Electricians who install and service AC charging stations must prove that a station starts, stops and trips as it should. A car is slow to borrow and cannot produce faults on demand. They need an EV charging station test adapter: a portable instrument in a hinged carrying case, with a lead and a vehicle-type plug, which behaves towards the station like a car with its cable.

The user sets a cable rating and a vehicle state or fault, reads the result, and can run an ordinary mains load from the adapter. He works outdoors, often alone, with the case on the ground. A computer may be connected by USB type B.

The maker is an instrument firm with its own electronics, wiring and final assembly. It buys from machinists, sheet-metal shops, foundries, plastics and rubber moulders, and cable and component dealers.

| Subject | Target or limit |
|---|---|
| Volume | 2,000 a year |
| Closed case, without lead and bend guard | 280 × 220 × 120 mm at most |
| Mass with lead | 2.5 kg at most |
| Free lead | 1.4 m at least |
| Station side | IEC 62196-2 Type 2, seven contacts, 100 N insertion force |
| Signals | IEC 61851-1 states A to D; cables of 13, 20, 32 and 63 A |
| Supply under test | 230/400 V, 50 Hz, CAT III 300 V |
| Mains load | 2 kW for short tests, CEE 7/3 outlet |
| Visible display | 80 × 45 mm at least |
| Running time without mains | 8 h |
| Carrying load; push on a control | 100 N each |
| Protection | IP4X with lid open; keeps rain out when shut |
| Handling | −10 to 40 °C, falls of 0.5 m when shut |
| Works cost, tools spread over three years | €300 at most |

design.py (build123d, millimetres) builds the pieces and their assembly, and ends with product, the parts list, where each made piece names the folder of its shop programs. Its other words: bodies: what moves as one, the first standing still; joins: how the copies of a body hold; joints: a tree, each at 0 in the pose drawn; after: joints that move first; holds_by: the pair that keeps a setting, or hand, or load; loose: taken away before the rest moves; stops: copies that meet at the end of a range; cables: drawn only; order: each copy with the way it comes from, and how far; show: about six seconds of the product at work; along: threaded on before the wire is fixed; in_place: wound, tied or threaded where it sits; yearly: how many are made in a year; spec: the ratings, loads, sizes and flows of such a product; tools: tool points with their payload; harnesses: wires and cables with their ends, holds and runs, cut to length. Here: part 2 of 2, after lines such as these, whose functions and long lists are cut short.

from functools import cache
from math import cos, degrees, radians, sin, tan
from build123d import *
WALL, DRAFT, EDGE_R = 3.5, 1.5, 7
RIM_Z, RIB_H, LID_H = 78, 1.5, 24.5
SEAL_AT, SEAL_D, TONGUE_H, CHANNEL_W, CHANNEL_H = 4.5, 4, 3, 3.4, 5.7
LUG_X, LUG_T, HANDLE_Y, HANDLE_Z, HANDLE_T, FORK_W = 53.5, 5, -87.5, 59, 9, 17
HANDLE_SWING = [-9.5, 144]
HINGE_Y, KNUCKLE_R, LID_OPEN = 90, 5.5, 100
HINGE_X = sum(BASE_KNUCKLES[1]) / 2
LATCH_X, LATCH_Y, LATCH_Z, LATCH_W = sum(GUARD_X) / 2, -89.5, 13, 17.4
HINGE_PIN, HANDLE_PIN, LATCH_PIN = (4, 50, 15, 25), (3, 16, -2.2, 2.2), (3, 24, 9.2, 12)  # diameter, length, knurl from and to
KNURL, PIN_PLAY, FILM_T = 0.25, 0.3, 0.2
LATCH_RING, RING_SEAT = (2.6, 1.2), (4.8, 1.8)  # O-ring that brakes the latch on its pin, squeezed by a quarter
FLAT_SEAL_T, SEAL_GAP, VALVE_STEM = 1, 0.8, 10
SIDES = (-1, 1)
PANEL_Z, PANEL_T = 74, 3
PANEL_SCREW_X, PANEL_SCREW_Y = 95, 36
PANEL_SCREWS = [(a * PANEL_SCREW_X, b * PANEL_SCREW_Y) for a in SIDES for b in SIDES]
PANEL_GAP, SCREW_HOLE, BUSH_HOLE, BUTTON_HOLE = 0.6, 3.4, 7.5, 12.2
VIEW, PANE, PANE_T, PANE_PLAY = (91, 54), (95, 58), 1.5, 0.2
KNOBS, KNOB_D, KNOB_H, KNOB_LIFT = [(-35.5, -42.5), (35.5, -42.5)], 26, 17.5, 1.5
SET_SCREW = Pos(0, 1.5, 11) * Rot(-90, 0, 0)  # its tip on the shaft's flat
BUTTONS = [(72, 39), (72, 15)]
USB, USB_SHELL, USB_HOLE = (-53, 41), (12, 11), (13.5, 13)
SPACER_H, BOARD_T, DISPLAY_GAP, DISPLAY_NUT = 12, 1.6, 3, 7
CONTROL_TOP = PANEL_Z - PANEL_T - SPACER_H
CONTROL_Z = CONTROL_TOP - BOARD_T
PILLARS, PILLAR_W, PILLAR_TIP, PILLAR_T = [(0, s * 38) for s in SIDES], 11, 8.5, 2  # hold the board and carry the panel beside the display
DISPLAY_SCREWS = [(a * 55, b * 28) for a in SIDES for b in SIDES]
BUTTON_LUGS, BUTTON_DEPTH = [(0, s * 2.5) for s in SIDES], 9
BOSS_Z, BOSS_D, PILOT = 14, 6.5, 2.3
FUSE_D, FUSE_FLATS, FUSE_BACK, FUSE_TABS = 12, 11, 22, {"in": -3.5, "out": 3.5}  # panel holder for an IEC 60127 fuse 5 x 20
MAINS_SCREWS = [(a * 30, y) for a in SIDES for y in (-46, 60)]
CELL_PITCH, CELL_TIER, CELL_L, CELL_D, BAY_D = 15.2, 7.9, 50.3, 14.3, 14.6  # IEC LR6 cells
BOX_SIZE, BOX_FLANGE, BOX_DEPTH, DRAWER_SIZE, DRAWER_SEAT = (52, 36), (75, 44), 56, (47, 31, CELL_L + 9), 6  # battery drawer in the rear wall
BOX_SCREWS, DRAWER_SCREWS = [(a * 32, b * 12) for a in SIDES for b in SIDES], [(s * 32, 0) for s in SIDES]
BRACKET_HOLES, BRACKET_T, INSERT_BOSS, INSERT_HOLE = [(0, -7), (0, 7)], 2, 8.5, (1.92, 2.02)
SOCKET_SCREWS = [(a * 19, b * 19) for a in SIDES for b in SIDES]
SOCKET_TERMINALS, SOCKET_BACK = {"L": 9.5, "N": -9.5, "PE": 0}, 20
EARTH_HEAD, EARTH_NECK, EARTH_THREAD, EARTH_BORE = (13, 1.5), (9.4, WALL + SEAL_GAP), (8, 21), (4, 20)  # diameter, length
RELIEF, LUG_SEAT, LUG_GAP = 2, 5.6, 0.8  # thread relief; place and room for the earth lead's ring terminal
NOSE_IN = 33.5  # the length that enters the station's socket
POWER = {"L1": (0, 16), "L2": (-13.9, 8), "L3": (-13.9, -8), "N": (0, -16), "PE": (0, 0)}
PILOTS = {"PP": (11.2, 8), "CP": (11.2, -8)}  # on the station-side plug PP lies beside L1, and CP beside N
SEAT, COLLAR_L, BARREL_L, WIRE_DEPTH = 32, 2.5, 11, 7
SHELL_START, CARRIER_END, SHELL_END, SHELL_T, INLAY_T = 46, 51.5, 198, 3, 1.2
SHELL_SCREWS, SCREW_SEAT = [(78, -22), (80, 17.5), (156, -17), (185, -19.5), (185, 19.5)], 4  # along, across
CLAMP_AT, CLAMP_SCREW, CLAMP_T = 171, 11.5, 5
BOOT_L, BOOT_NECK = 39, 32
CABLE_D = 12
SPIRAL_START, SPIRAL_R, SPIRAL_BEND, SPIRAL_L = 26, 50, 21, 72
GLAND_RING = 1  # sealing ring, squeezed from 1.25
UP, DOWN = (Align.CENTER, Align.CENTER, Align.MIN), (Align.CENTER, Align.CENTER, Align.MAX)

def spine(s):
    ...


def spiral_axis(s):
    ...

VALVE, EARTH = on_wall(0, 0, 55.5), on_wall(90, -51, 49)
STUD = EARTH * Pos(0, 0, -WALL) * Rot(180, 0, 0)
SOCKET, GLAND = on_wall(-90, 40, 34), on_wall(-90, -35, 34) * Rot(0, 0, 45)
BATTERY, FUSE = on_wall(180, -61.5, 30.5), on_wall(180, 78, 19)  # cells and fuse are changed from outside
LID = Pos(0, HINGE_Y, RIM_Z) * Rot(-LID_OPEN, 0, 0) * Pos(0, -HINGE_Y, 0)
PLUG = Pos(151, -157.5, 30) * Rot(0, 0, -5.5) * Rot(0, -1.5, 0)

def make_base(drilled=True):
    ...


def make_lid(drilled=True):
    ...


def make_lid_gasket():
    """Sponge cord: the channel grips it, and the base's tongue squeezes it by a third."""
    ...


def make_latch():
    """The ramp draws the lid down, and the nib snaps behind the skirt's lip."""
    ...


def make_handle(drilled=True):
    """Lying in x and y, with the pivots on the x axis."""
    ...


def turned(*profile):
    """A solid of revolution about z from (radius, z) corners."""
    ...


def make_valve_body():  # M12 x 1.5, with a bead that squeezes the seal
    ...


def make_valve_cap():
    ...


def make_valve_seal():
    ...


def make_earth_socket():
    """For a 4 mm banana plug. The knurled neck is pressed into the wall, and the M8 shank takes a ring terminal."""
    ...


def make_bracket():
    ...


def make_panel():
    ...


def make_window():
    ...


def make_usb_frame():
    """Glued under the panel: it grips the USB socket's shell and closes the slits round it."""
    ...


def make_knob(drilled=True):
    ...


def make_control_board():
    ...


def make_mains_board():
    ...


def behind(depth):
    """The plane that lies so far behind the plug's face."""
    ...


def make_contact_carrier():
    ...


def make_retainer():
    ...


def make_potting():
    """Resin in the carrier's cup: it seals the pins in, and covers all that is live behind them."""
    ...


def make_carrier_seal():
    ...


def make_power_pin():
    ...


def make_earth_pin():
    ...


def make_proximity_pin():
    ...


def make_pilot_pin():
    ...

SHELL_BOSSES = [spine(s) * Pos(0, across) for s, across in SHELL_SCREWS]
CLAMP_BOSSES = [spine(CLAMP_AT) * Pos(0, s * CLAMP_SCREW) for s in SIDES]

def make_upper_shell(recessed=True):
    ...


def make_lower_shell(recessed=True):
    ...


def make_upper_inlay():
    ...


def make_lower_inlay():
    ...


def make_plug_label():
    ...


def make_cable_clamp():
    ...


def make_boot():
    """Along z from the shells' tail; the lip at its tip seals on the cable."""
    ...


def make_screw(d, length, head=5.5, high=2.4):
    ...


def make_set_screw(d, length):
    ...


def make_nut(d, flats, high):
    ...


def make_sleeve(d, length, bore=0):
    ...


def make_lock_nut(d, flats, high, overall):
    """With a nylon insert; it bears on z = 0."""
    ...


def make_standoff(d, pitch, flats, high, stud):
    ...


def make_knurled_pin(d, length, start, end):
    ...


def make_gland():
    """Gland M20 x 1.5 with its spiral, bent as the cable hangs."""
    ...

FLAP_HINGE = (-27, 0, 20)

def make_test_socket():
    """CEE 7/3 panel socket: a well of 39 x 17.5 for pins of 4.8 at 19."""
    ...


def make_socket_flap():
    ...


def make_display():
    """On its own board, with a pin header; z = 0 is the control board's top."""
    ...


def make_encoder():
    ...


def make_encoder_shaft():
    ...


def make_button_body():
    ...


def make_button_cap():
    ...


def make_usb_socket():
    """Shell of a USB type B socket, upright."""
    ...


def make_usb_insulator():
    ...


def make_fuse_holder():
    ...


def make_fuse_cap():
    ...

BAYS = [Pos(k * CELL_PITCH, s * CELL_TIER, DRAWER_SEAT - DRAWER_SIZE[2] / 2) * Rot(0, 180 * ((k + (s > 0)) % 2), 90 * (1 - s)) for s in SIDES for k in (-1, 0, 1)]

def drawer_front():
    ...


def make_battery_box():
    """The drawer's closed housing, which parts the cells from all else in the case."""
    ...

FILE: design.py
def make_battery_holder():
    """The drawer: three cells above and three below."""
    wide, high, long = DRAWER_SIZE
    with BuildPart() as holder:
        with BuildSketch(Plane.XY.offset(DRAWER_SEAT)):
            add(drawer_front())
            with Locations(*DRAWER_SCREWS):
                Circle(SCREW_HOLE / 2, mode=Mode.SUBTRACT)
        extrude(amount=3)
        with Locations((0, 0, DRAWER_SEAT - long / 2)):
            Box(wide, high, long)
            Box(wide, high, CELL_L + 6, mode=Mode.SUBTRACT)
            Box(wide, 2 * CELL_TIER - 1.5, CELL_L + 6)
            Box(wide, 2 * CELL_TIER + 6, 12)  # lips that the cells snap under
        with Locations(*[bay * Pos(0, (BAY_D - CELL_D) / 2) for bay in BAYS]):
            Cylinder(BAY_D / 2, CELL_L + 6, mode=Mode.SUBTRACT)
        add(make_battery_contacts(), mode=Mode.SUBTRACT)  # their seats in the end walls
    return holder.part


def make_battery_contacts():
    with BuildPart() as contacts:
        with Locations(*BAYS):
            with Locations((0, 0, CELL_L / 2)):
                Cylinder(2.5, 4, align=UP)
            with Locations((0, 0, -CELL_L / 2)):  # conical spring, pressed into the cell's base
                add(turned((2.6, -3), (2.6, -4), (3.2, -4), (3.2, -3), (2.2, 0.3), (1.6, 0.3)))
    return contacts.part


if __name__ == "__main__":
    latch, knob, bracket, power_pin = make_latch(), make_knob(), make_bracket(), make_power_pin()
    hinge_pin, handle_pin, latch_pin = make_knurled_pin(*HINGE_PIN), make_knurled_pin(*HANDLE_PIN), make_knurled_pin(*LATCH_PIN)
    encoder, shaft, button, cap = make_encoder(), make_encoder_shaft(), make_button_body(), make_button_cap()
    floor_screw, plug_screw, screw, short_screw = make_screw(2.9, 9.5), make_screw(2.9, 13), make_screw(3, 12, 5.6), make_screw(3, 8, 5.6)
    nut, button_nut, set_screw = make_lock_nut(3, 5.5, 2.4, 4), make_nut(12, 14, 2), make_set_screw(3, 10)
    insert, panel_spacer, display_spacer = make_sleeve(4, -6, 3), make_standoff(3, 0.5, 5.5, SPACER_H, 6), make_sleeve(6, DISPLAY_GAP, 3.2)
    display_nut, earth_nut, latch_ring = make_nut(3, 5.5, DISPLAY_NUT), make_nut(8, 13, 4), Torus(sum(LATCH_RING) / 2, LATCH_RING[1] / 2)
    cell = turned((0, 0), (CELL_D / 2, 0), (CELL_D / 2, CELL_L - 1.2), (2.55, CELL_L - 1.2), (2.55, CELL_L), (0, CELL_L))
    pin_at = {name: PLUG * Pos(-SEAT, y, z) * Rot(0, 90, 0) for name, (y, z) in (POWER | PILOTS).items()}
    assembly = Compound(children=[
        Location() * make_base(),  # Base-1
        LID * make_lid(),  # Lid-1
        LID * Pos(0, 0, CHANNEL_H - SEAL_D / 2) * make_lid_gasket(),  # Lid gasket-1
        *[Pos(s * HINGE_X, HINGE_Y, RIM_Z) * Rot(0, s * 90, 0) * hinge_pin for s in SIDES],  # Hinge pin
        *[LID * Pos(s * LATCH_X, LATCH_Y, LATCH_Z) * latch for s in SIDES],  # Latch
        *[LID * Pos(s * LATCH_X, LATCH_Y, LATCH_Z) * Rot(0, s * 90, 0) * latch_pin for s in SIDES],  # Latch pin
        *[LID * Pos(s * LATCH_X + (LATCH_W - RING_SEAT[1]) / 2, LATCH_Y, LATCH_Z) * Rot(0, 90, 0) * latch_ring for s in SIDES],  # Latch ring
        Pos(0, HANDLE_Y, HANDLE_Z) * Rot(90, 0, 0) * make_handle(),  # Handle-1
        *[Pos(s * LUG_X, HANDLE_Y, HANDLE_Z) * Rot(0, 90, 0) * handle_pin for s in SIDES],  # Handle pin
        VALVE * make_valve_body(),  # Valve body-1
        VALVE * make_valve_cap(),  # Valve cap-1
        VALVE * Pos(0, 0, 3.3) * make_sleeve(24.4, FILM_T),  # Valve membrane-1
        VALVE * Pos(0, 0, -WALL) * make_nut(12, 17, -5),  # Valve nut-1
        VALVE * make_valve_seal(),  # Valve seal-1
        EARTH * Pos(0, 0, SEAL_GAP) * make_earth_socket(),  # Earth socket-1
        EARTH * make_sleeve(13, FLAT_SEAL_T, 9.5),  # Earth seal-1
        STUD * make_sleeve(16, 1.6, 8.4),  # Earth washer-1
        *[STUD * Pos(0, 0, z) * earth_nut for z in (1.6, LUG_SEAT + LUG_GAP + 2)],  # Earth nut
        STUD * Pos(0, 0, LUG_SEAT + LUG_GAP) * make_sleeve(12.7, 2, 8.1),  # Spring washer-1
        SOCKET * make_test_socket(),  # Test socket-1
        SOCKET * make_socket_flap(),  # Socket flap-1
        *[SOCKET * Pos(x, y, 3) * screw for x, y in SOCKET_SCREWS],  # Socket screw
        *[SOCKET * Pos(x, y, -WALL) * Rot(180, 0, 0) * nut for x, y in SOCKET_SCREWS],  # Socket nut
        GLAND * make_gland(),  # Spiral gland-1
        GLAND * make_sleeve(24, 1.25 * GLAND_RING, 20),  # Gland seal-1
        GLAND * Pos(0, 0, -WALL) * Rot(0, 0, -45) * make_nut(20, 26, -6),  # Gland locknut-1
        Pos(0, 0, BOSS_Z) * make_mains_board(),  # Mains board-1
        *[Pos(x, y, BOSS_Z + BOARD_T) * floor_screw for x, y in MAINS_SCREWS],  # Board screw
        BATTERY * make_battery_box(),  # Battery box-1
        BATTERY * make_battery_holder(),  # Battery holder-1
        BATTERY * make_battery_contacts(),  # Battery contacts-1
        *[BATTERY * bay * Pos(0, 0, -CELL_L / 2) * cell for bay in BAYS],  # Cell
        *[BATTERY * Pos(x, y, 3) * screw for x, y in BOX_SCREWS],  # Holder screw
        *[BATTERY * Pos(x, y, -WALL) * Rot(180, 0, 0) * nut for x, y in BOX_SCREWS],  # Holder nut
        *[BATTERY * Pos(x, y, DRAWER_SEAT + 3) * short_screw for x, y in DRAWER_SCREWS],  # Drawer screw
        FUSE * make_fuse_holder(),  # Fuse holder-1
        FUSE * make_fuse_cap(),  # Fuse cap-1
        FUSE * make_sleeve(5.2, -20),  # Fuse-1
        FUSE * Pos(0, 0, -WALL) * make_nut(FUSE_D, 15, -4),  # Fuse nut-1
        *[Pos(s * PANEL_SCREW_X, 0, BOSS_Z) * bracket for s in SIDES],  # Bracket
        *[Pos(s * PANEL_SCREW_X, y, BOSS_Z + BRACKET_T) * floor_screw for s in SIDES for _, y in BRACKET_HOLES],  # Bracket screw
        *[Pos(x, y, CONTROL_Z) * insert for x, y in PANEL_SCREWS + PILLARS],  # Insert
        Pos(0, 0, CONTROL_Z) * make_control_board(),  # Control board-1
        Pos(0, 0, CONTROL_TOP) * make_display(),  # Display-1
        Pos(0, 0, CONTROL_TOP + DISPLAY_GAP + BOARD_T) * Box(*PANE, 6, align=UP),  # Display glass-1
        *[Pos(x, y, CONTROL_TOP) * display_spacer for x, y in DISPLAY_SCREWS],  # Display spacer
        *[Pos(x, y, CONTROL_Z) * Rot(180, 0, 0) * screw for x, y in DISPLAY_SCREWS],  # Display screw
        *[Pos(x, y, CONTROL_TOP + DISPLAY_GAP + BOARD_T) * display_nut for x, y in DISPLAY_SCREWS],  # Display nut
        *[Pos(x, y, CONTROL_TOP) * encoder for x, y in KNOBS],  # Encoder
        *[Pos(x, y, CONTROL_TOP) * shaft for x, y in KNOBS],  # Encoder shaft
        Pos(*USB, CONTROL_TOP) * make_usb_socket(),  # USB socket-1
        Pos(*USB, PANEL_Z) * make_usb_insulator(),  # USB insulator-1
        *[Pos(x, y, CONTROL_TOP) * panel_spacer for x, y in PANEL_SCREWS + PILLARS],  # Panel spacer
        Pos(0, 0, PANEL_Z) * make_panel(),  # Panel-1
        Pos(0, 0, PANEL_Z - PANE_T) * make_window(),  # Window-1
        Pos(*USB, PANEL_Z - PANEL_T) * make_usb_frame(),  # USB frame-1
        *[Pos(x, y, PANEL_Z) * short_screw for x, y in PANEL_SCREWS],  # Panel screw
        *[Pos(x, y, PANEL_Z + KNOB_LIFT) * knob for x, y in KNOBS],  # Knob
        *[Pos(x, y, PANEL_Z + KNOB_LIFT) * SET_SCREW * Pos(0, 0, 10) * set_screw for x, y in KNOBS],  # Set screw
        *[Pos(x, y, PANEL_Z) * button for x, y in BUTTONS],  # Button body
        *[Pos(x, y, PANEL_Z - PANEL_T - 2) * button_nut for x, y in BUTTONS],  # Button nut
        Pos(*BUTTONS[0], PANEL_Z) * cap,  # On button-1
        Pos(*BUTTONS[1], PANEL_Z) * cap,  # Off button-1
        PLUG * make_contact_carrier(),  # Contact carrier-1
        *[pin_at[name] * power_pin for name in ("L1", "L2", "L3", "N")],  # Power pin
        pin_at["PE"] * make_earth_pin(),  # Earth pin-1
        pin_at["PP"] * make_proximity_pin(),  # Proximity pin-1
        pin_at["CP"] * make_pilot_pin(),  # Pilot pin-1
        PLUG * make_retainer(),  # Retainer-1
        PLUG * make_potting(),  # Potting-1
        PLUG * behind(SHELL_START - SEAL_GAP + FLAT_SEAL_T).location * make_carrier_seal(),  # Carrier seal-1
        PLUG * make_upper_shell(),  # Upper shell-1
        PLUG * make_lower_shell(),  # Lower shell-1
        PLUG * make_upper_inlay(),  # Upper inlay-1
        PLUG * make_lower_inlay(),  # Lower inlay-1
        PLUG * make_plug_label(),  # Plug label-1
        *[PLUG * place * Pos(0, 0, SCREW_SEAT) * plug_screw for place in SHELL_BOSSES],  # Shell screw
        PLUG * spine(CLAMP_AT) * make_cable_clamp(),  # Cable clamp-1
        *[PLUG * place * Pos(0, 0, CLAMP_T) * plug_screw for place in CLAMP_BOSSES],  # Clamp screw
        PLUG * spine(SHELL_END) * Rot(0, -90, 0) * make_boot(),  # Boot-1
    ])


def made(name, material, finish, **more):
    return {name: {"folder": name.lower().replace(" ", "_"), "material": material, "finish": finish, **more}}


def unit(name, material, finish, grams, **more):
    return {"bought": name, "material": material, "finish": finish, "grams": grams, **more}


def thread(male, d, pitch, z0, z1):
    return [{"male": male, "d": d, "pitch": pitch, "from": [0, 0, z0], "to": [0, 0, z1]}]


def point(place, *p):
    return list((place * Pos(*p)).position)


def way(place, *v):
    return list((place * Pos(*v)).position - place.position)


def copies(name, count):
    return [f"{name}-{k + 1}" for k in range(count)]


def terminals(*refs):
    return {ref: {"board": "Mains board-1", "ref": ref} for ref in refs}


def put(names, travel, direction=(0, 0, 1), place=Location()):
    return {"put": [names] if isinstance(names, str) else names, "from": way(place, *direction), "travel": travel}


BLACK, X, BELOW = "#2b2a28 plastic", (1, 0, 0), (0, 0, -1)
ENCODER = "incremental encoder EC11, 20 detents, flatted shaft 6 x 25, with push contact, 5 V"
BUTTON = "panel push button 12 mm, momentary, solder lugs, 24 V 0.5 A"
DISPLAY = "graphic LCD module 240 x 128 dots, 118 x 65, SPI, 5 V 0.3 W"
TEST_SOCKET = "earthed panel socket CEE 7/3, 250 V 16 A, with gasket and sprung flap"
GLAND_UNIT = "cable gland M20 x 1.5 with spiral and sealing ring, cable 7 to 13 mm, nylon"
DRAWER = "battery holder 6 x AA, drawer with gasket for a panel housing, 9 V"
USB_UNIT = "USB type B socket, upright, for boards, plain shell 12 x 11, 5 V"
CORES = {"L1": ("Power pin-1", "J1.3", "2.5 mm2 brown", 10), "L2": ("Power pin-2", "J1.2", "2.5 mm2 black", 0.01), "L3": ("Power pin-3", "J1.1", "2.5 mm2 grey", 0.01),
         "N": ("Power pin-4", "J1.4", "2.5 mm2 blue", 10), "PE": ("Earth pin-1", "J4.1", "2.5 mm2 green-yellow", 0.02),
         "PP": ("Proximity pin-1", "J2.1", "0.5 mm2 white", 0.02), "CP": ("Pilot pin-1", "J2.2", "0.5 mm2 red", 0.02)}  # pin, terminal, wire, amps
COIL = [[-150, -252, 12], [-260, -275, 7], [-380, -270, 7], [-480, -220, 7], [-515, -130, 7], [-480, -40, 7], [-390, 5, 7], [-300, -40, 7], [-265, -130, 7], [-300, -215, 7], [-380, -245, 7],
        [-460, -205, 7], [-490, -130, 7], [-455, -55, 10], [-370, -22, 19], [-275, -5, 19]]
SOCKET_ENDS = {net: {"on": "Test socket-1", "by": "ferrule", "at": point(SOCKET, x, 0, -SOCKET_BACK), "out": way(SOCKET, *BELOW)} for net, x in SOCKET_TERMINALS.items()}
FUSE_ENDS = {tab: {"on": "Fuse holder-1", "by": "spade 4.8", "at": point(FUSE, x, 0, -FUSE_BACK - 1), "out": way(FUSE, *BELOW), "row": way(FUSE, 0, 1, 0)} for tab, x in FUSE_TABS.items()}
LINK_NETS = ["PP_FUSED", "CP_FUSED", "PE", "GND", "PHASE3", "PHASE2", "PHASE1", "N_FAULT"]

product = {
    "name": "Tester for AC charging stations",
    "yearly": 2000,
    "pieces": {
        **made("Base", "PP V0", BLACK), **made("Lid", "PP V0", BLACK), **made("Handle", "PP", BLACK), **made("Latch", "ABS", BLACK),
        **made("Valve body", "ABS", BLACK, threads=thread(True, 12, 1.5, -1, -VALVE_STEM)), **made("Valve cap", "ABS", "black plastic"),
        **made("Valve seal", "silicone", "#c81e32 plastic"),
        **made("Earth socket", "brass C360", "nickel", threads=thread(True, 8, 1.25, -EARTH_NECK[1] - RELIEF, -EARTH_THREAD[1])),
        **made("Bracket", "PC-ABS V0", "black plastic"), **made("Panel", "PC V0", "#241c3a plastic"), **made("Window", "acrylic", "clear"), **made("Knob", "ABS", BLACK),
        **made("Control board", "FR4", "green"), **made("Mains board", "FR4", "green"),
        **made("Contact carrier", "PA6-GF30 V0", "#333333 plastic"), **made("Retainer", "PA6-GF30 V0", "black plastic"), **made("Cable clamp", "PA6-GF30 V0", "black plastic"),
        **made("Power pin", "brass C360", "silver"), **made("Earth pin", "brass C360", "silver"), **made("Proximity pin", "brass C360", "silver"), **made("Pilot pin", "brass C360", "silver"),
        **made("Upper shell", "PA6 V0", BLACK), **made("Lower shell", "PA6 V0", BLACK), **made("Upper inlay", "TPE", "#55585c plastic"), **made("Lower inlay", "TPE", "#55585c plastic"),
        **made("Carrier seal", "rubber EPDM", "black rubber"), **made("USB frame", "rubber EPDM", "black rubber"), **made("Boot", "rubber EPDM", BLACK), **made("Potting", "cast polyurethane", "black plastic"),
        "Lid gasket": unit("EPDM sponge cord 4 mm, closed cell, joined to a ring of 734", "foam", "black rubber", 4),
        "Hinge pin": unit("knurled pin 4 x 50, straight knurl at one end", "stainless steel 304", "stainless steel", 5),
        "Latch pin": unit("knurled pin 3 x 24, straight knurl at one end", "stainless steel 304", "stainless steel", 1.3),
        "Handle pin": unit("knurled pin 3 x 16, straight knurl in the middle", "stainless steel 304", "stainless steel", 0.9),
        **{name: {"bought": "TAPPING 2.9x9.5"} for name in ("Board screw", "Bracket screw")},
        **{name: {"bought": "TAPPING 2.9x13"} for name in ("Shell screw", "Clamp screw")},
        **{name: {"bought": "ISO7045 M3x12"} for name in ("Socket screw", "Holder screw", "Display screw")},
        **{name: {"bought": "ISO10511 M3"} for name in ("Socket nut", "Holder nut")},
        **{name: {"bought": "ISO7045 M3x8", "finish": "stainless steel"} for name in ("Panel screw", "Drawer screw")},
        "Earth nut": {"bought": "ISO4035 M8"}, "Earth washer": {"bought": "ISO7089 M8"}, "Earth seal": unit("flat sealing ring 9.5 x 13 x 1", "rubber EPDM", "black rubber", 0.1),
        "Spring washer": unit("spring lock washer M8, DIN 7980, square section, 8.1 x 12.7 x 2", "zinc steel", "zinc steel", 1),
        "Latch ring": {"bought": "ORING 2.6x1.2"}, "Set screw": {"bought": "ISO4026 M3x10"}, "Insert": {"bought": "INSERT M3x6"}, "Cell": {"bought": "CELL AA"},
        "Valve membrane": unit("vent membrane, porous disc 24.4 x 0.2", "PTFE", "white", 0.1),
        "Valve nut": unit("locknut M12 x 1.5, 17 across flats, nylon", "PA6", "black plastic", 0.8, threads=thread(False, 12, 1.5, 0, -5)),
        "Plug label": unit("self-adhesive polyester label 24 x 24", "PET", "white plastic", 0.1),
        "Panel spacer": unit("male-female hexagon standoff M3 x 12 + 6, 5.5 across flats, brass", "brass", "brass", 2.7, threads=thread(True, 3, 0.5, -0.75, -6) + thread(False, 3, 0.5, SPACER_H, 6)),
        "Display nut": unit("hexagon standoff M3 x 7, tapped through, 5.5 across flats, nylon", "PA6", "white plastic", 0.2, threads=thread(False, 3, 0.5, 0, DISPLAY_NUT)),  # stops a pressed panel 1 above the glass
        "Display spacer": unit("round spacer M3 x 3, bore 3.2, outside 6, nylon", "PA6", "white plastic", 0.1),
        "Test socket": unit(TEST_SOCKET, "PA6", BLACK, 45), "Socket flap": unit(TEST_SOCKET, "PA6", BLACK, 8),
        "Spiral gland": unit(GLAND_UNIT, "PA6", "#c9c7bd plastic", 18, threads=thread(True, 20, 1.5, 0, -11)),
        "Gland seal": unit(GLAND_UNIT, "rubber EPDM", "black rubber", 0.2),
        "Gland locknut": unit("gland locknut M20 x 1.5, nylon", "PA6", "#c9c7bd plastic", 2, threads=thread(False, 20, 1.5, 0, -6)),
        "Fuse holder": unit("touch-proof panel fuse holder 5 x 20, with gasket, tabs 4.8, 250 V 10 A", "PA6", "black plastic", 6, threads=thread(True, FUSE_D, 1, 0, -FUSE_BACK) + thread(False, 9, 1, 3, -6)),
        "Fuse cap": unit("slotted screw cap M9 x 1 for a panel holder 5 x 20", "PA6", "black plastic", 1.5, threads=thread(True, 9, 1, 3, -5)),
        "Fuse": unit("fuse 5 x 20, T 10 A H 250 V, ceramic", "porcelain", "white", 1),
        "Fuse nut": unit("panel nut M12 x 1, 15 across flats, nylon", "PA6", "black plastic", 0.4, threads=thread(False, FUSE_D, 1, 0, -4)),
        "Battery box": unit("closed panel housing for a 6 x AA battery drawer, with gasket, contacts and leads, 9 V", "PA6", "black plastic", 36, threads=[{"male": False, "d": 3, "pitch": 0.5, "from": [x, y, DRAWER_SEAT], "to": [x, y, 0]} for x, y in DRAWER_SCREWS]),
        "Battery holder": unit(DRAWER, "PP", "black plastic", 22), "Battery contacts": unit(DRAWER, "spring steel", "nickel", 2, flexible=True),
        "Display": unit(DISPLAY, "FR4", "black", 45), "Display glass": unit(DISPLAY, "glass", "#a9abb0, lit", 50),
        "Encoder": unit(ENCODER, "zinc steel", "zinc steel", 4.5), "Encoder shaft": unit(ENCODER, "aluminium", "aluminium", 1.8),
        "USB socket": unit(USB_UNIT, "brass", "nickel", 2.5), "USB insulator": unit(USB_UNIT, "PBT-GF30", "white plastic", 1.5),
        "Button body": unit(BUTTON, "brass", "blackened steel", 6, threads=thread(True, 12, 0.75, 0, -9)),
        "On button": unit(BUTTON, "PC", "#19b070 plastic", 0.8), "Off button": unit(BUTTON, "PC", "#dc2020 plastic", 0.8),
        "Button nut": unit("thin panel nut M12x0.75, hexagon 14, 2 thick, brass", "brass", "nickel", 1, threads=thread(False, 12, 0.75, 0, 2)),
    },
    "bodies": {
        "case": ["Base-1"], "lid": ["Lid-1", "Lid gasket-1", *copies("Latch pin", 2)], "left latch": ["Latch-1", "Latch ring-1"], "right latch": ["Latch-2", "Latch ring-2"], "handle": ["Handle-1"],
        "left knob": ["Knob-1", "Set screw-1", "Encoder shaft-1"], "right knob": ["Knob-2", "Set screw-2", "Encoder shaft-2"], "on": ["On button-1"], "off": ["Off button-1"], "flap": ["Socket flap-1"],
        "plug": ["Lower shell-1", "Upper shell-1", "Lower inlay-1", "Upper inlay-1", "Plug label-1", "Contact carrier-1", "Retainer-1", "Potting-1", "Carrier seal-1", "Cable clamp-1", "Boot-1",
                 *[pin for pin, *_ in CORES.values()], *copies("Shell screw", 5), *copies("Clamp screw", 2)],
    },
    "joins": [
        *[[pin, "Base-1", "press"] for pin in copies("Hinge pin", 2) + copies("Handle pin", 2)],
        *[[part, "Lid-1", "press"] for part in ["Lid gasket-1", *copies("Latch pin", 2)]],
        *[[f"Insert-{k + 1}", ("Bracket-1", "Bracket-2", "Base-1")[k // 2], "press"] for k in range(6)],  # heat-set: melted in on their knurls
        *[[part, "Control board-1", "solder"] for part in ["Display-1", "USB socket-1", *copies("Encoder", 2)]],
        ["Window-1", "Panel-1", "glue"], ["USB frame-1", "Panel-1", "glue"], ["Earth socket-1", "Base-1", "press"],
        *[["Potting-1", part, "glue"] for part in ["Contact carrier-1", *[pin for pin, *_ in CORES.values()]]],
        *[[f"Latch ring-{k}", f"Latch-{k}", "press"] for k in (1, 2)],
        *[[f"{half} inlay-1", f"{half} shell-1", "overmould"] for half in ("Upper", "Lower")],
        ["Valve cap-1", "Valve body-1", "weld"], ["Plug label-1", "Upper shell-1", "glue"], ["Boot-1", "Lower shell-1", "clamp"],
        *[[cell, "Battery holder-1", "snap"] for cell in copies("Cell", 6)],
    ],
    "joints": [
        {"name": "lid", "type": "hinge", "on": "case", "moves": "lid", "at": [0, HINGE_Y, RIM_Z], "axis": X, "range": [0, LID_OPEN], "after": {"left latch": 90, "right latch": 90}},
        *[{"name": name, "type": "hinge", "on": "lid", "moves": name, "at": point(LID, s * LATCH_X, LATCH_Y, LATCH_Z), "axis": [-1, 0, 0], "range": [0, 90], "holds_by": [f"Latch ring-{k}", f"Latch pin-{k}"]}
          for name, s, k in zip(("left latch", "right latch"), SIDES, (1, 2))],  # with the lid shut, the nib snaps 0.5 behind the lip and holds the latch
        {"name": "handle", "type": "hinge", "on": "case", "moves": "handle", "at": [0, HANDLE_Y, HANDLE_Z], "axis": [-1, 0, 0], "range": HANDLE_SWING, "holds_by": "hand", "after": {"plug": 50}},
        {"name": "plug", "type": "slide", "on": "case", "moves": "plug", "at": point(PLUG, 0, 0, 0), "axis": X, "range": [0, 50], "loose": True},  # it goes anywhere that its lead reaches
        *[{"name": name, "type": "hinge", "on": "case", "moves": name, "at": [x, y, PANEL_Z], "axis": BELOW} for name, (x, y) in zip(("left knob", "right knob"), KNOBS)],  # each also pushes in by 0.5
        *[{"name": name, "type": "slide", "on": "case", "moves": name, "at": [x, y, PANEL_Z + 3], "axis": BELOW, "range": [0, 1.5]} for name, (x, y) in zip(("on", "off"), BUTTONS)],
        {"name": "flap", "type": "hinge", "on": "case", "moves": "flap", "at": point(SOCKET, *FLAP_HINGE), "axis": way(SOCKET, 0, -1, 0), "range": [0, 110]},
    ],
    "stops": [
        {"joint": "lid", "at": 0, "between": ["Lid-1", "Base-1"]}, {"joint": "lid", "at": LID_OPEN, "between": ["Lid-1", "Base-1"]},
        *[{"joint": "handle", "at": at, "between": ["Handle-1", "Base-1"]} for at in HANDLE_SWING],
        *[{"joint": name, "at": at, "between": [copy, "Lid-1"]} for name, copy in zip(("left latch", "right latch"), copies("Latch", 2)) for at in (0, 90)],
    ],
    "order": [
        put("Base-1", 0), put(copies("Insert", 6)[4:], 40), put("Handle-1", 30, (0, -1, 0)), put("Handle pin-1", 20, X), put("Handle pin-2", 20, (-1, 0, 0)),
        {"group": "valve", "steps": [put("Valve body-1", 0), put("Valve membrane-1", 10, place=VALVE), put("Valve cap-1", 10, place=VALVE), put("Valve seal-1", 15, BELOW, VALVE)]},
        put("@valve", 30, place=VALVE), put("Valve nut-1", 12, BELOW, VALVE),
        {"group": "earth", "steps": [put("Earth socket-1", 0), put("Earth seal-1", 25, BELOW, EARTH)]},
        put("@earth", 30, place=EARTH), *[put(part, 22, place=STUD) for part in ("Earth washer-1", "Earth nut-1", "Spring washer-1", "Earth nut-2")],
        put(["Test socket-1", "Socket flap-1"], 30, place=SOCKET), put(copies("Socket screw", 4), 35, place=SOCKET), put(copies("Socket nut", 4), 25, BELOW, SOCKET),
        put(["Spiral gland-1", "Gland seal-1"], 20, place=GLAND), put("Gland locknut-1", 12, BELOW, GLAND),
        {"group": "fuse", "steps": [put("Fuse holder-1", 0), put("Fuse-1", 30, place=FUSE), put("Fuse cap-1", 15, place=FUSE)]},
        put("@fuse", 40, place=FUSE), put("Fuse nut-1", 30, BELOW, FUSE),
        put("Battery box-1", 70, place=BATTERY), put(copies("Holder screw", 4), 20, place=BATTERY), put(copies("Holder nut", 4), 15, BELOW, BATTERY),
        put("Mains board-1", 75), put(copies("Board screw", 4), 80),
        *[{"group": f"bracket {k + 1}", "steps": [put(f"Bracket-{k + 1}", 0), put(copies("Insert", 4)[2 * k:2 * k + 2], 10)]} for k in range(2)],
        put("@bracket 1", 75), put("@bracket 2", 75), put(copies("Bracket screw", 4), 80),
        {"group": "contacts", "steps": [put("Contact carrier-1", 0), put([pin for pin, *_ in CORES.values()], 55, (-1, 0, 0), PLUG), put("Retainer-1", 25, (-1, 0, 0), PLUG),
                                        {"put": ["Potting-1"], "in_place": "poured"}, put("Carrier seal-1", 15, (-1, 0, 0), PLUG)]},
        {"group": "upper half", "steps": [put("Upper shell-1", 0), put("Upper inlay-1", 30, place=PLUG), put("Plug label-1", 10, place=PLUG)]},
        {"group": "plug", "steps": [put("Lower shell-1", 0), put("Lower inlay-1", 30, BELOW, PLUG),
                                    *[put(part, 40, place=PLUG) for part in ("@contacts", "Boot-1", "Cable clamp-1", copies("Clamp screw", 2), "@upper half", copies("Shell screw", 5))]]},
        put("@plug", 60),
        {"group": "board", "steps": [put("Control board-1", 0), *[put([f"Encoder-{k}", f"Encoder shaft-{k}"], 10) for k in (1, 2)], put(["USB socket-1", "USB insulator-1"], 10),
                                     put(copies("Display screw", 4), 20, BELOW), put(copies("Display spacer", 4), 15), put(["Display-1", "Display glass-1"], 40), put(copies("Display nut", 4), 15)]},
        put("@board", 40), put(copies("Panel spacer", 6), 40),
        {"group": "panel", "steps": [put("Panel-1", 0), put("Window-1", 10), put("USB frame-1", 10, BELOW), put(["Button body-1", "On button-1"], 25), put(["Button body-2", "Off button-1"], 25), put(copies("Button nut", 2), 20, BELOW)]},
        put("@panel", 40), put(copies("Panel screw", 4), 40), put(copies("Knob", 2), 25), put(copies("Set screw", 2), 15, (0, 1, 0)),
        {"group": "drawer", "steps": [put(["Battery holder-1", "Battery contacts-1"], 0), put(copies("Cell", 6)[:3], 25, (0, -1, 0), BATTERY), put(copies("Cell", 6)[3:], 25, (0, 1, 0), BATTERY)]},
        put("@drawer", 70, place=BATTERY), put(copies("Drawer screw", 2), 15, place=BATTERY),
        *[{"group": f"latch {k}", "steps": [put(f"Latch-{k}", 0), put(f"Latch ring-{k}", 10, X)]} for k in (1, 2)],
        {"group": "lid", "steps": [put("Lid-1", 0), put("Lid gasket-1", 15, BELOW, LID), *[put(f"@latch {k}", 25, (0, -1, 0), LID) for k in (1, 2)], put("Latch pin-1", 30, (-1, 0, 0)), put("Latch pin-2", 30, X)]},
        put("@lid", 30), put("Hinge pin-1", 55, (-1, 0, 0)), put("Hinge pin-2", 55, X),
    ],
    "harnesses": [
        {"name": "Test lead", "after": "Cable clamp-1",  # laid before the clamp is screwed down and the shells close
         "ends": {**{net: {"on": pin, "by": "solder", "at": point(PLUG, -SEAT - COLLAR_L - BARREL_L, *(POWER | PILOTS)[net]), "out": way(PLUG, -1, 0, 0), "after": "Retainer-1"}
                     for net, (pin, *_) in CORES.items()},  # soldered on the bench, clear of the plastic, with the retainer threaded on the cores
                  "plug strip": {"by": "strip", "body": "plug", "at": point(PLUG * spine(110), 0, 0, 0), "along": way(PLUG * spine(110), -1, 0, 0)},
                  "case strip": {"by": "strip", "at": point(GLAND, 0, 0, -19), "along": way(GLAND, *BELOW)},
                  **terminals("J1", "J2", "J4")},
         "holds": {"clamp": {"by": "Cable clamp-1", "at": point(PLUG * spine(CLAMP_AT), 0, 0, 0), "along": way(PLUG * spine(CLAMP_AT), -1, 0, 0)},
                   "boot": {"by": "Boot-1", "at": point(PLUG * spine(SHELL_END + BOOT_L - 3), 0, 0, 0), "along": way(PLUG * spine(SHELL_END), -1, 0, 0)},
                   "spiral": {"by": "Spiral gland-1", "at": point(GLAND * spiral_axis(SPIRAL_L - 4), 0, 0, 0), "along": way(GLAND * spiral_axis(SPIRAL_L), *BELOW)},  # it guides and bends, but does not grip
                   "gland": {"by": "Spiral gland-1", "at": point(GLAND, 0, 0, 16), "along": way(GLAND, *BELOW)}},
         "runs": [*[[net, 73 if net == "PE" else 69, "plug strip"] for net in CORES], ["case strip", 43, "J1"], ["case strip", 51, "J2"], ["case strip", 72, [-72, 15, 38], "J4"],  # earth is the last to go taut
                  ["plug strip", 62, "clamp", 63.1, "boot", 1650, *COIL, "spiral", 78, "gland", 35.05, "case strip"]],
         "cables": [{"kind": "5x2.5 + 2x0.5 grey PUR cable", "d": CABLE_D, "from": "plug strip", "to": "case strip",
                     "cores": [[net, str(k), str(k), wire, amps] for k, (net, (_, _, wire, amps)) in enumerate(CORES.items(), 1)]}],
         "wires": [row for k, (net, (_, terminal, wire, amps)) in enumerate(CORES.items(), 1)
                   for row in ([net, f"{net}.1", f"plug strip.{k}", wire, amps], [net, f"case strip.{k}", terminal, wire, amps])]},
        {"name": "Socket leads", "after": "Bracket screw-1",
         "ends": {**terminals("J3"), "N": SOCKET_ENDS["N"], "PE": SOCKET_ENDS["PE"], "fuse": FUSE_ENDS["in"]},
         "runs": [["J3", 45, "N"], ["J3", 80, [-58, -42, 28], "PE"], ["J3", 75, "fuse"]],
         "wires": [["PE", "J3.1", "PE.1", "1.5 mm2 green-yellow"], ["N", "J3.2", "N.1", "1.5 mm2 blue", 10], ["L1", "J3.3", "fuse.1", "1.5 mm2 brown", 10]]},
        {"name": "Fused lead", "after": "Bracket screw-1",
         "ends": {"fuse": FUSE_ENDS["out"], "L": SOCKET_ENDS["L"]},
         "runs": [["fuse", 145, [-82, 0, 12], [-72, -35, 12], [-60, -52, 22], "L"]],
         "wires": [["L", "fuse.1", "L.1", "1.5 mm2 brown", 10]]},
        {"name": "Earth lead", "after": "Bracket screw-1",
         "ends": {**terminals("J6"), "earth": {"on": "Earth socket-1", "by": "ring M8", "at": point(STUD, 0, 0, LUG_SEAT), "out": way(STUD, 0, 1, 0), "row": way(STUD, 0, 0, 1), "after": "Earth nut-1"}},
         "runs": [["J6", 90, [65, -42, 16], "earth"]],
         "wires": [["PE", "J6.1", "earth.1", "1.5 mm2 green-yellow"]]},
        {"name": "Board link", "after": "Bracket screw-1",
         "ends": {"mains": {"board": "Mains board-1", "ref": "J5"}, "control": {"board": "Control board-1", "ref": "J2"}},
         "runs": [{"via": ["mains", 150, [27, 45, 40], [29, 15, 36], [50, 2, 28], "control"], "cover": "sleeve"}],
         "wires": [[net, f"mains.{k}", f"control.{k}", f"AWG24 {colour}", 0.02]
                   for k, (net, colour) in enumerate(zip(LINK_NETS, ("white", "red", "green-yellow", "black", "violet", "orange", "grey", "blue")), 1)]},
        {"name": "Battery leads", "after": "Bracket screw-1",
         "ends": {"holder": {"on": "Battery box-1", "by": "lead", "at": point(BATTERY, -15, -12, -BOX_DEPTH), "out": way(BATTERY, *BELOW), "row": X, "pitch": 2},
                  "control": {"board": "Control board-1", "ref": "BT1"}},
         "runs": [["holder", 105, [76, -10, 12], [76, -28, 25], "control"]],
         "wires": [["+9V", "holder.1", "control.1", "AWG22 red", 0.2], ["GND", "holder.2", "control.2", "AWG22 black", 0.2]]},
        {"name": "Button leads", "after": "Panel spacer-1",
         "ends": {**{name: {"on": f"Button body-{k + 1}", "by": "solder", "at": [x + 1.2, y, PANEL_Z - BUTTON_DEPTH - 2.5], "out": X, "row": [0, 1, 0], "pitch": 2 * BUTTON_LUGS[1][1]}
                     for k, (name, (x, y)) in enumerate(zip(("on", "off"), BUTTONS))},
                  "control": {"board": "Control board-1", "ref": "J6"}},
         "runs": [["control", 120, [88, -20, 64], [86, 28, 64], "on"], ["control", 98, [68, -20, 64], [82, 8, 64], "off"]],
         "wires": [["GATE", "control.1", "on.1", "AWG26 green", 0.01], ["GND", "control.2", "on.2", "AWG26 black", 0.01],
                   ["OFF", "control.3", "off.1", "AWG26 red", 0.01], ["GND", "control.4", "off.2", "AWG26 black", 0.01]]},
    ],
    "show": [
        {"move": {"on": 1.5}, "seconds": 0.3}, {"move": {"on": 0}, "seconds": 0.2}, {"light": True, "seconds": 0.5},
        {"move": {"plug": 50}, "seconds": 0.6}, {"move": {"left knob": 108}, "seconds": 0.8}, {"move": {"right knob": 216}, "seconds": 1},
        {"move": {"flap": 100}, "seconds": 0.5}, {"move": {"flap": 0, "off": 1.5}, "seconds": 0.4}, {"light": False, "seconds": 0.2},
        {"move": {"off": 0, "left latch": 90, "right latch": 90}, "seconds": 0.4}, {"move": {"lid": LID_OPEN}, "seconds": 1.2},
        {"move": {"left latch": 0, "right latch": 0}, "seconds": 0.5}, {"move": {"handle": 90}, "seconds": 0.6},
    ],
    "spec": {
        "mates": [["Contact carrier-1", "type 2 male", point(PLUG, -NOSE_IN, 0, 0), way(PLUG, -1, 0, 0)], ["Base-1", "gland hole M20", point(GLAND, 0, 0, 0), way(GLAND, 0, 0, 1)]],
        "swap": {"pull": way(PLUG, -1, 0, 0), "grip": "Upper shell-1", "release": "the station's bolt, in state A", "live": False, "tools": False},
        "volts": 400, "amps": 10, "hz": 50, "ka": 1.5, "bil_kv": 4, "watts_lost": 4, "cooling": "AN", "ip": 40, "grams": 2000,
        "loads": [{"on": "Handle-1", "newtons": 100, "way": BELOW}, {"on": "Panel-1", "newtons": 100, "way": BELOW, "at": [0, KNOBS[0][1], PANEL_Z]}],
    },
}
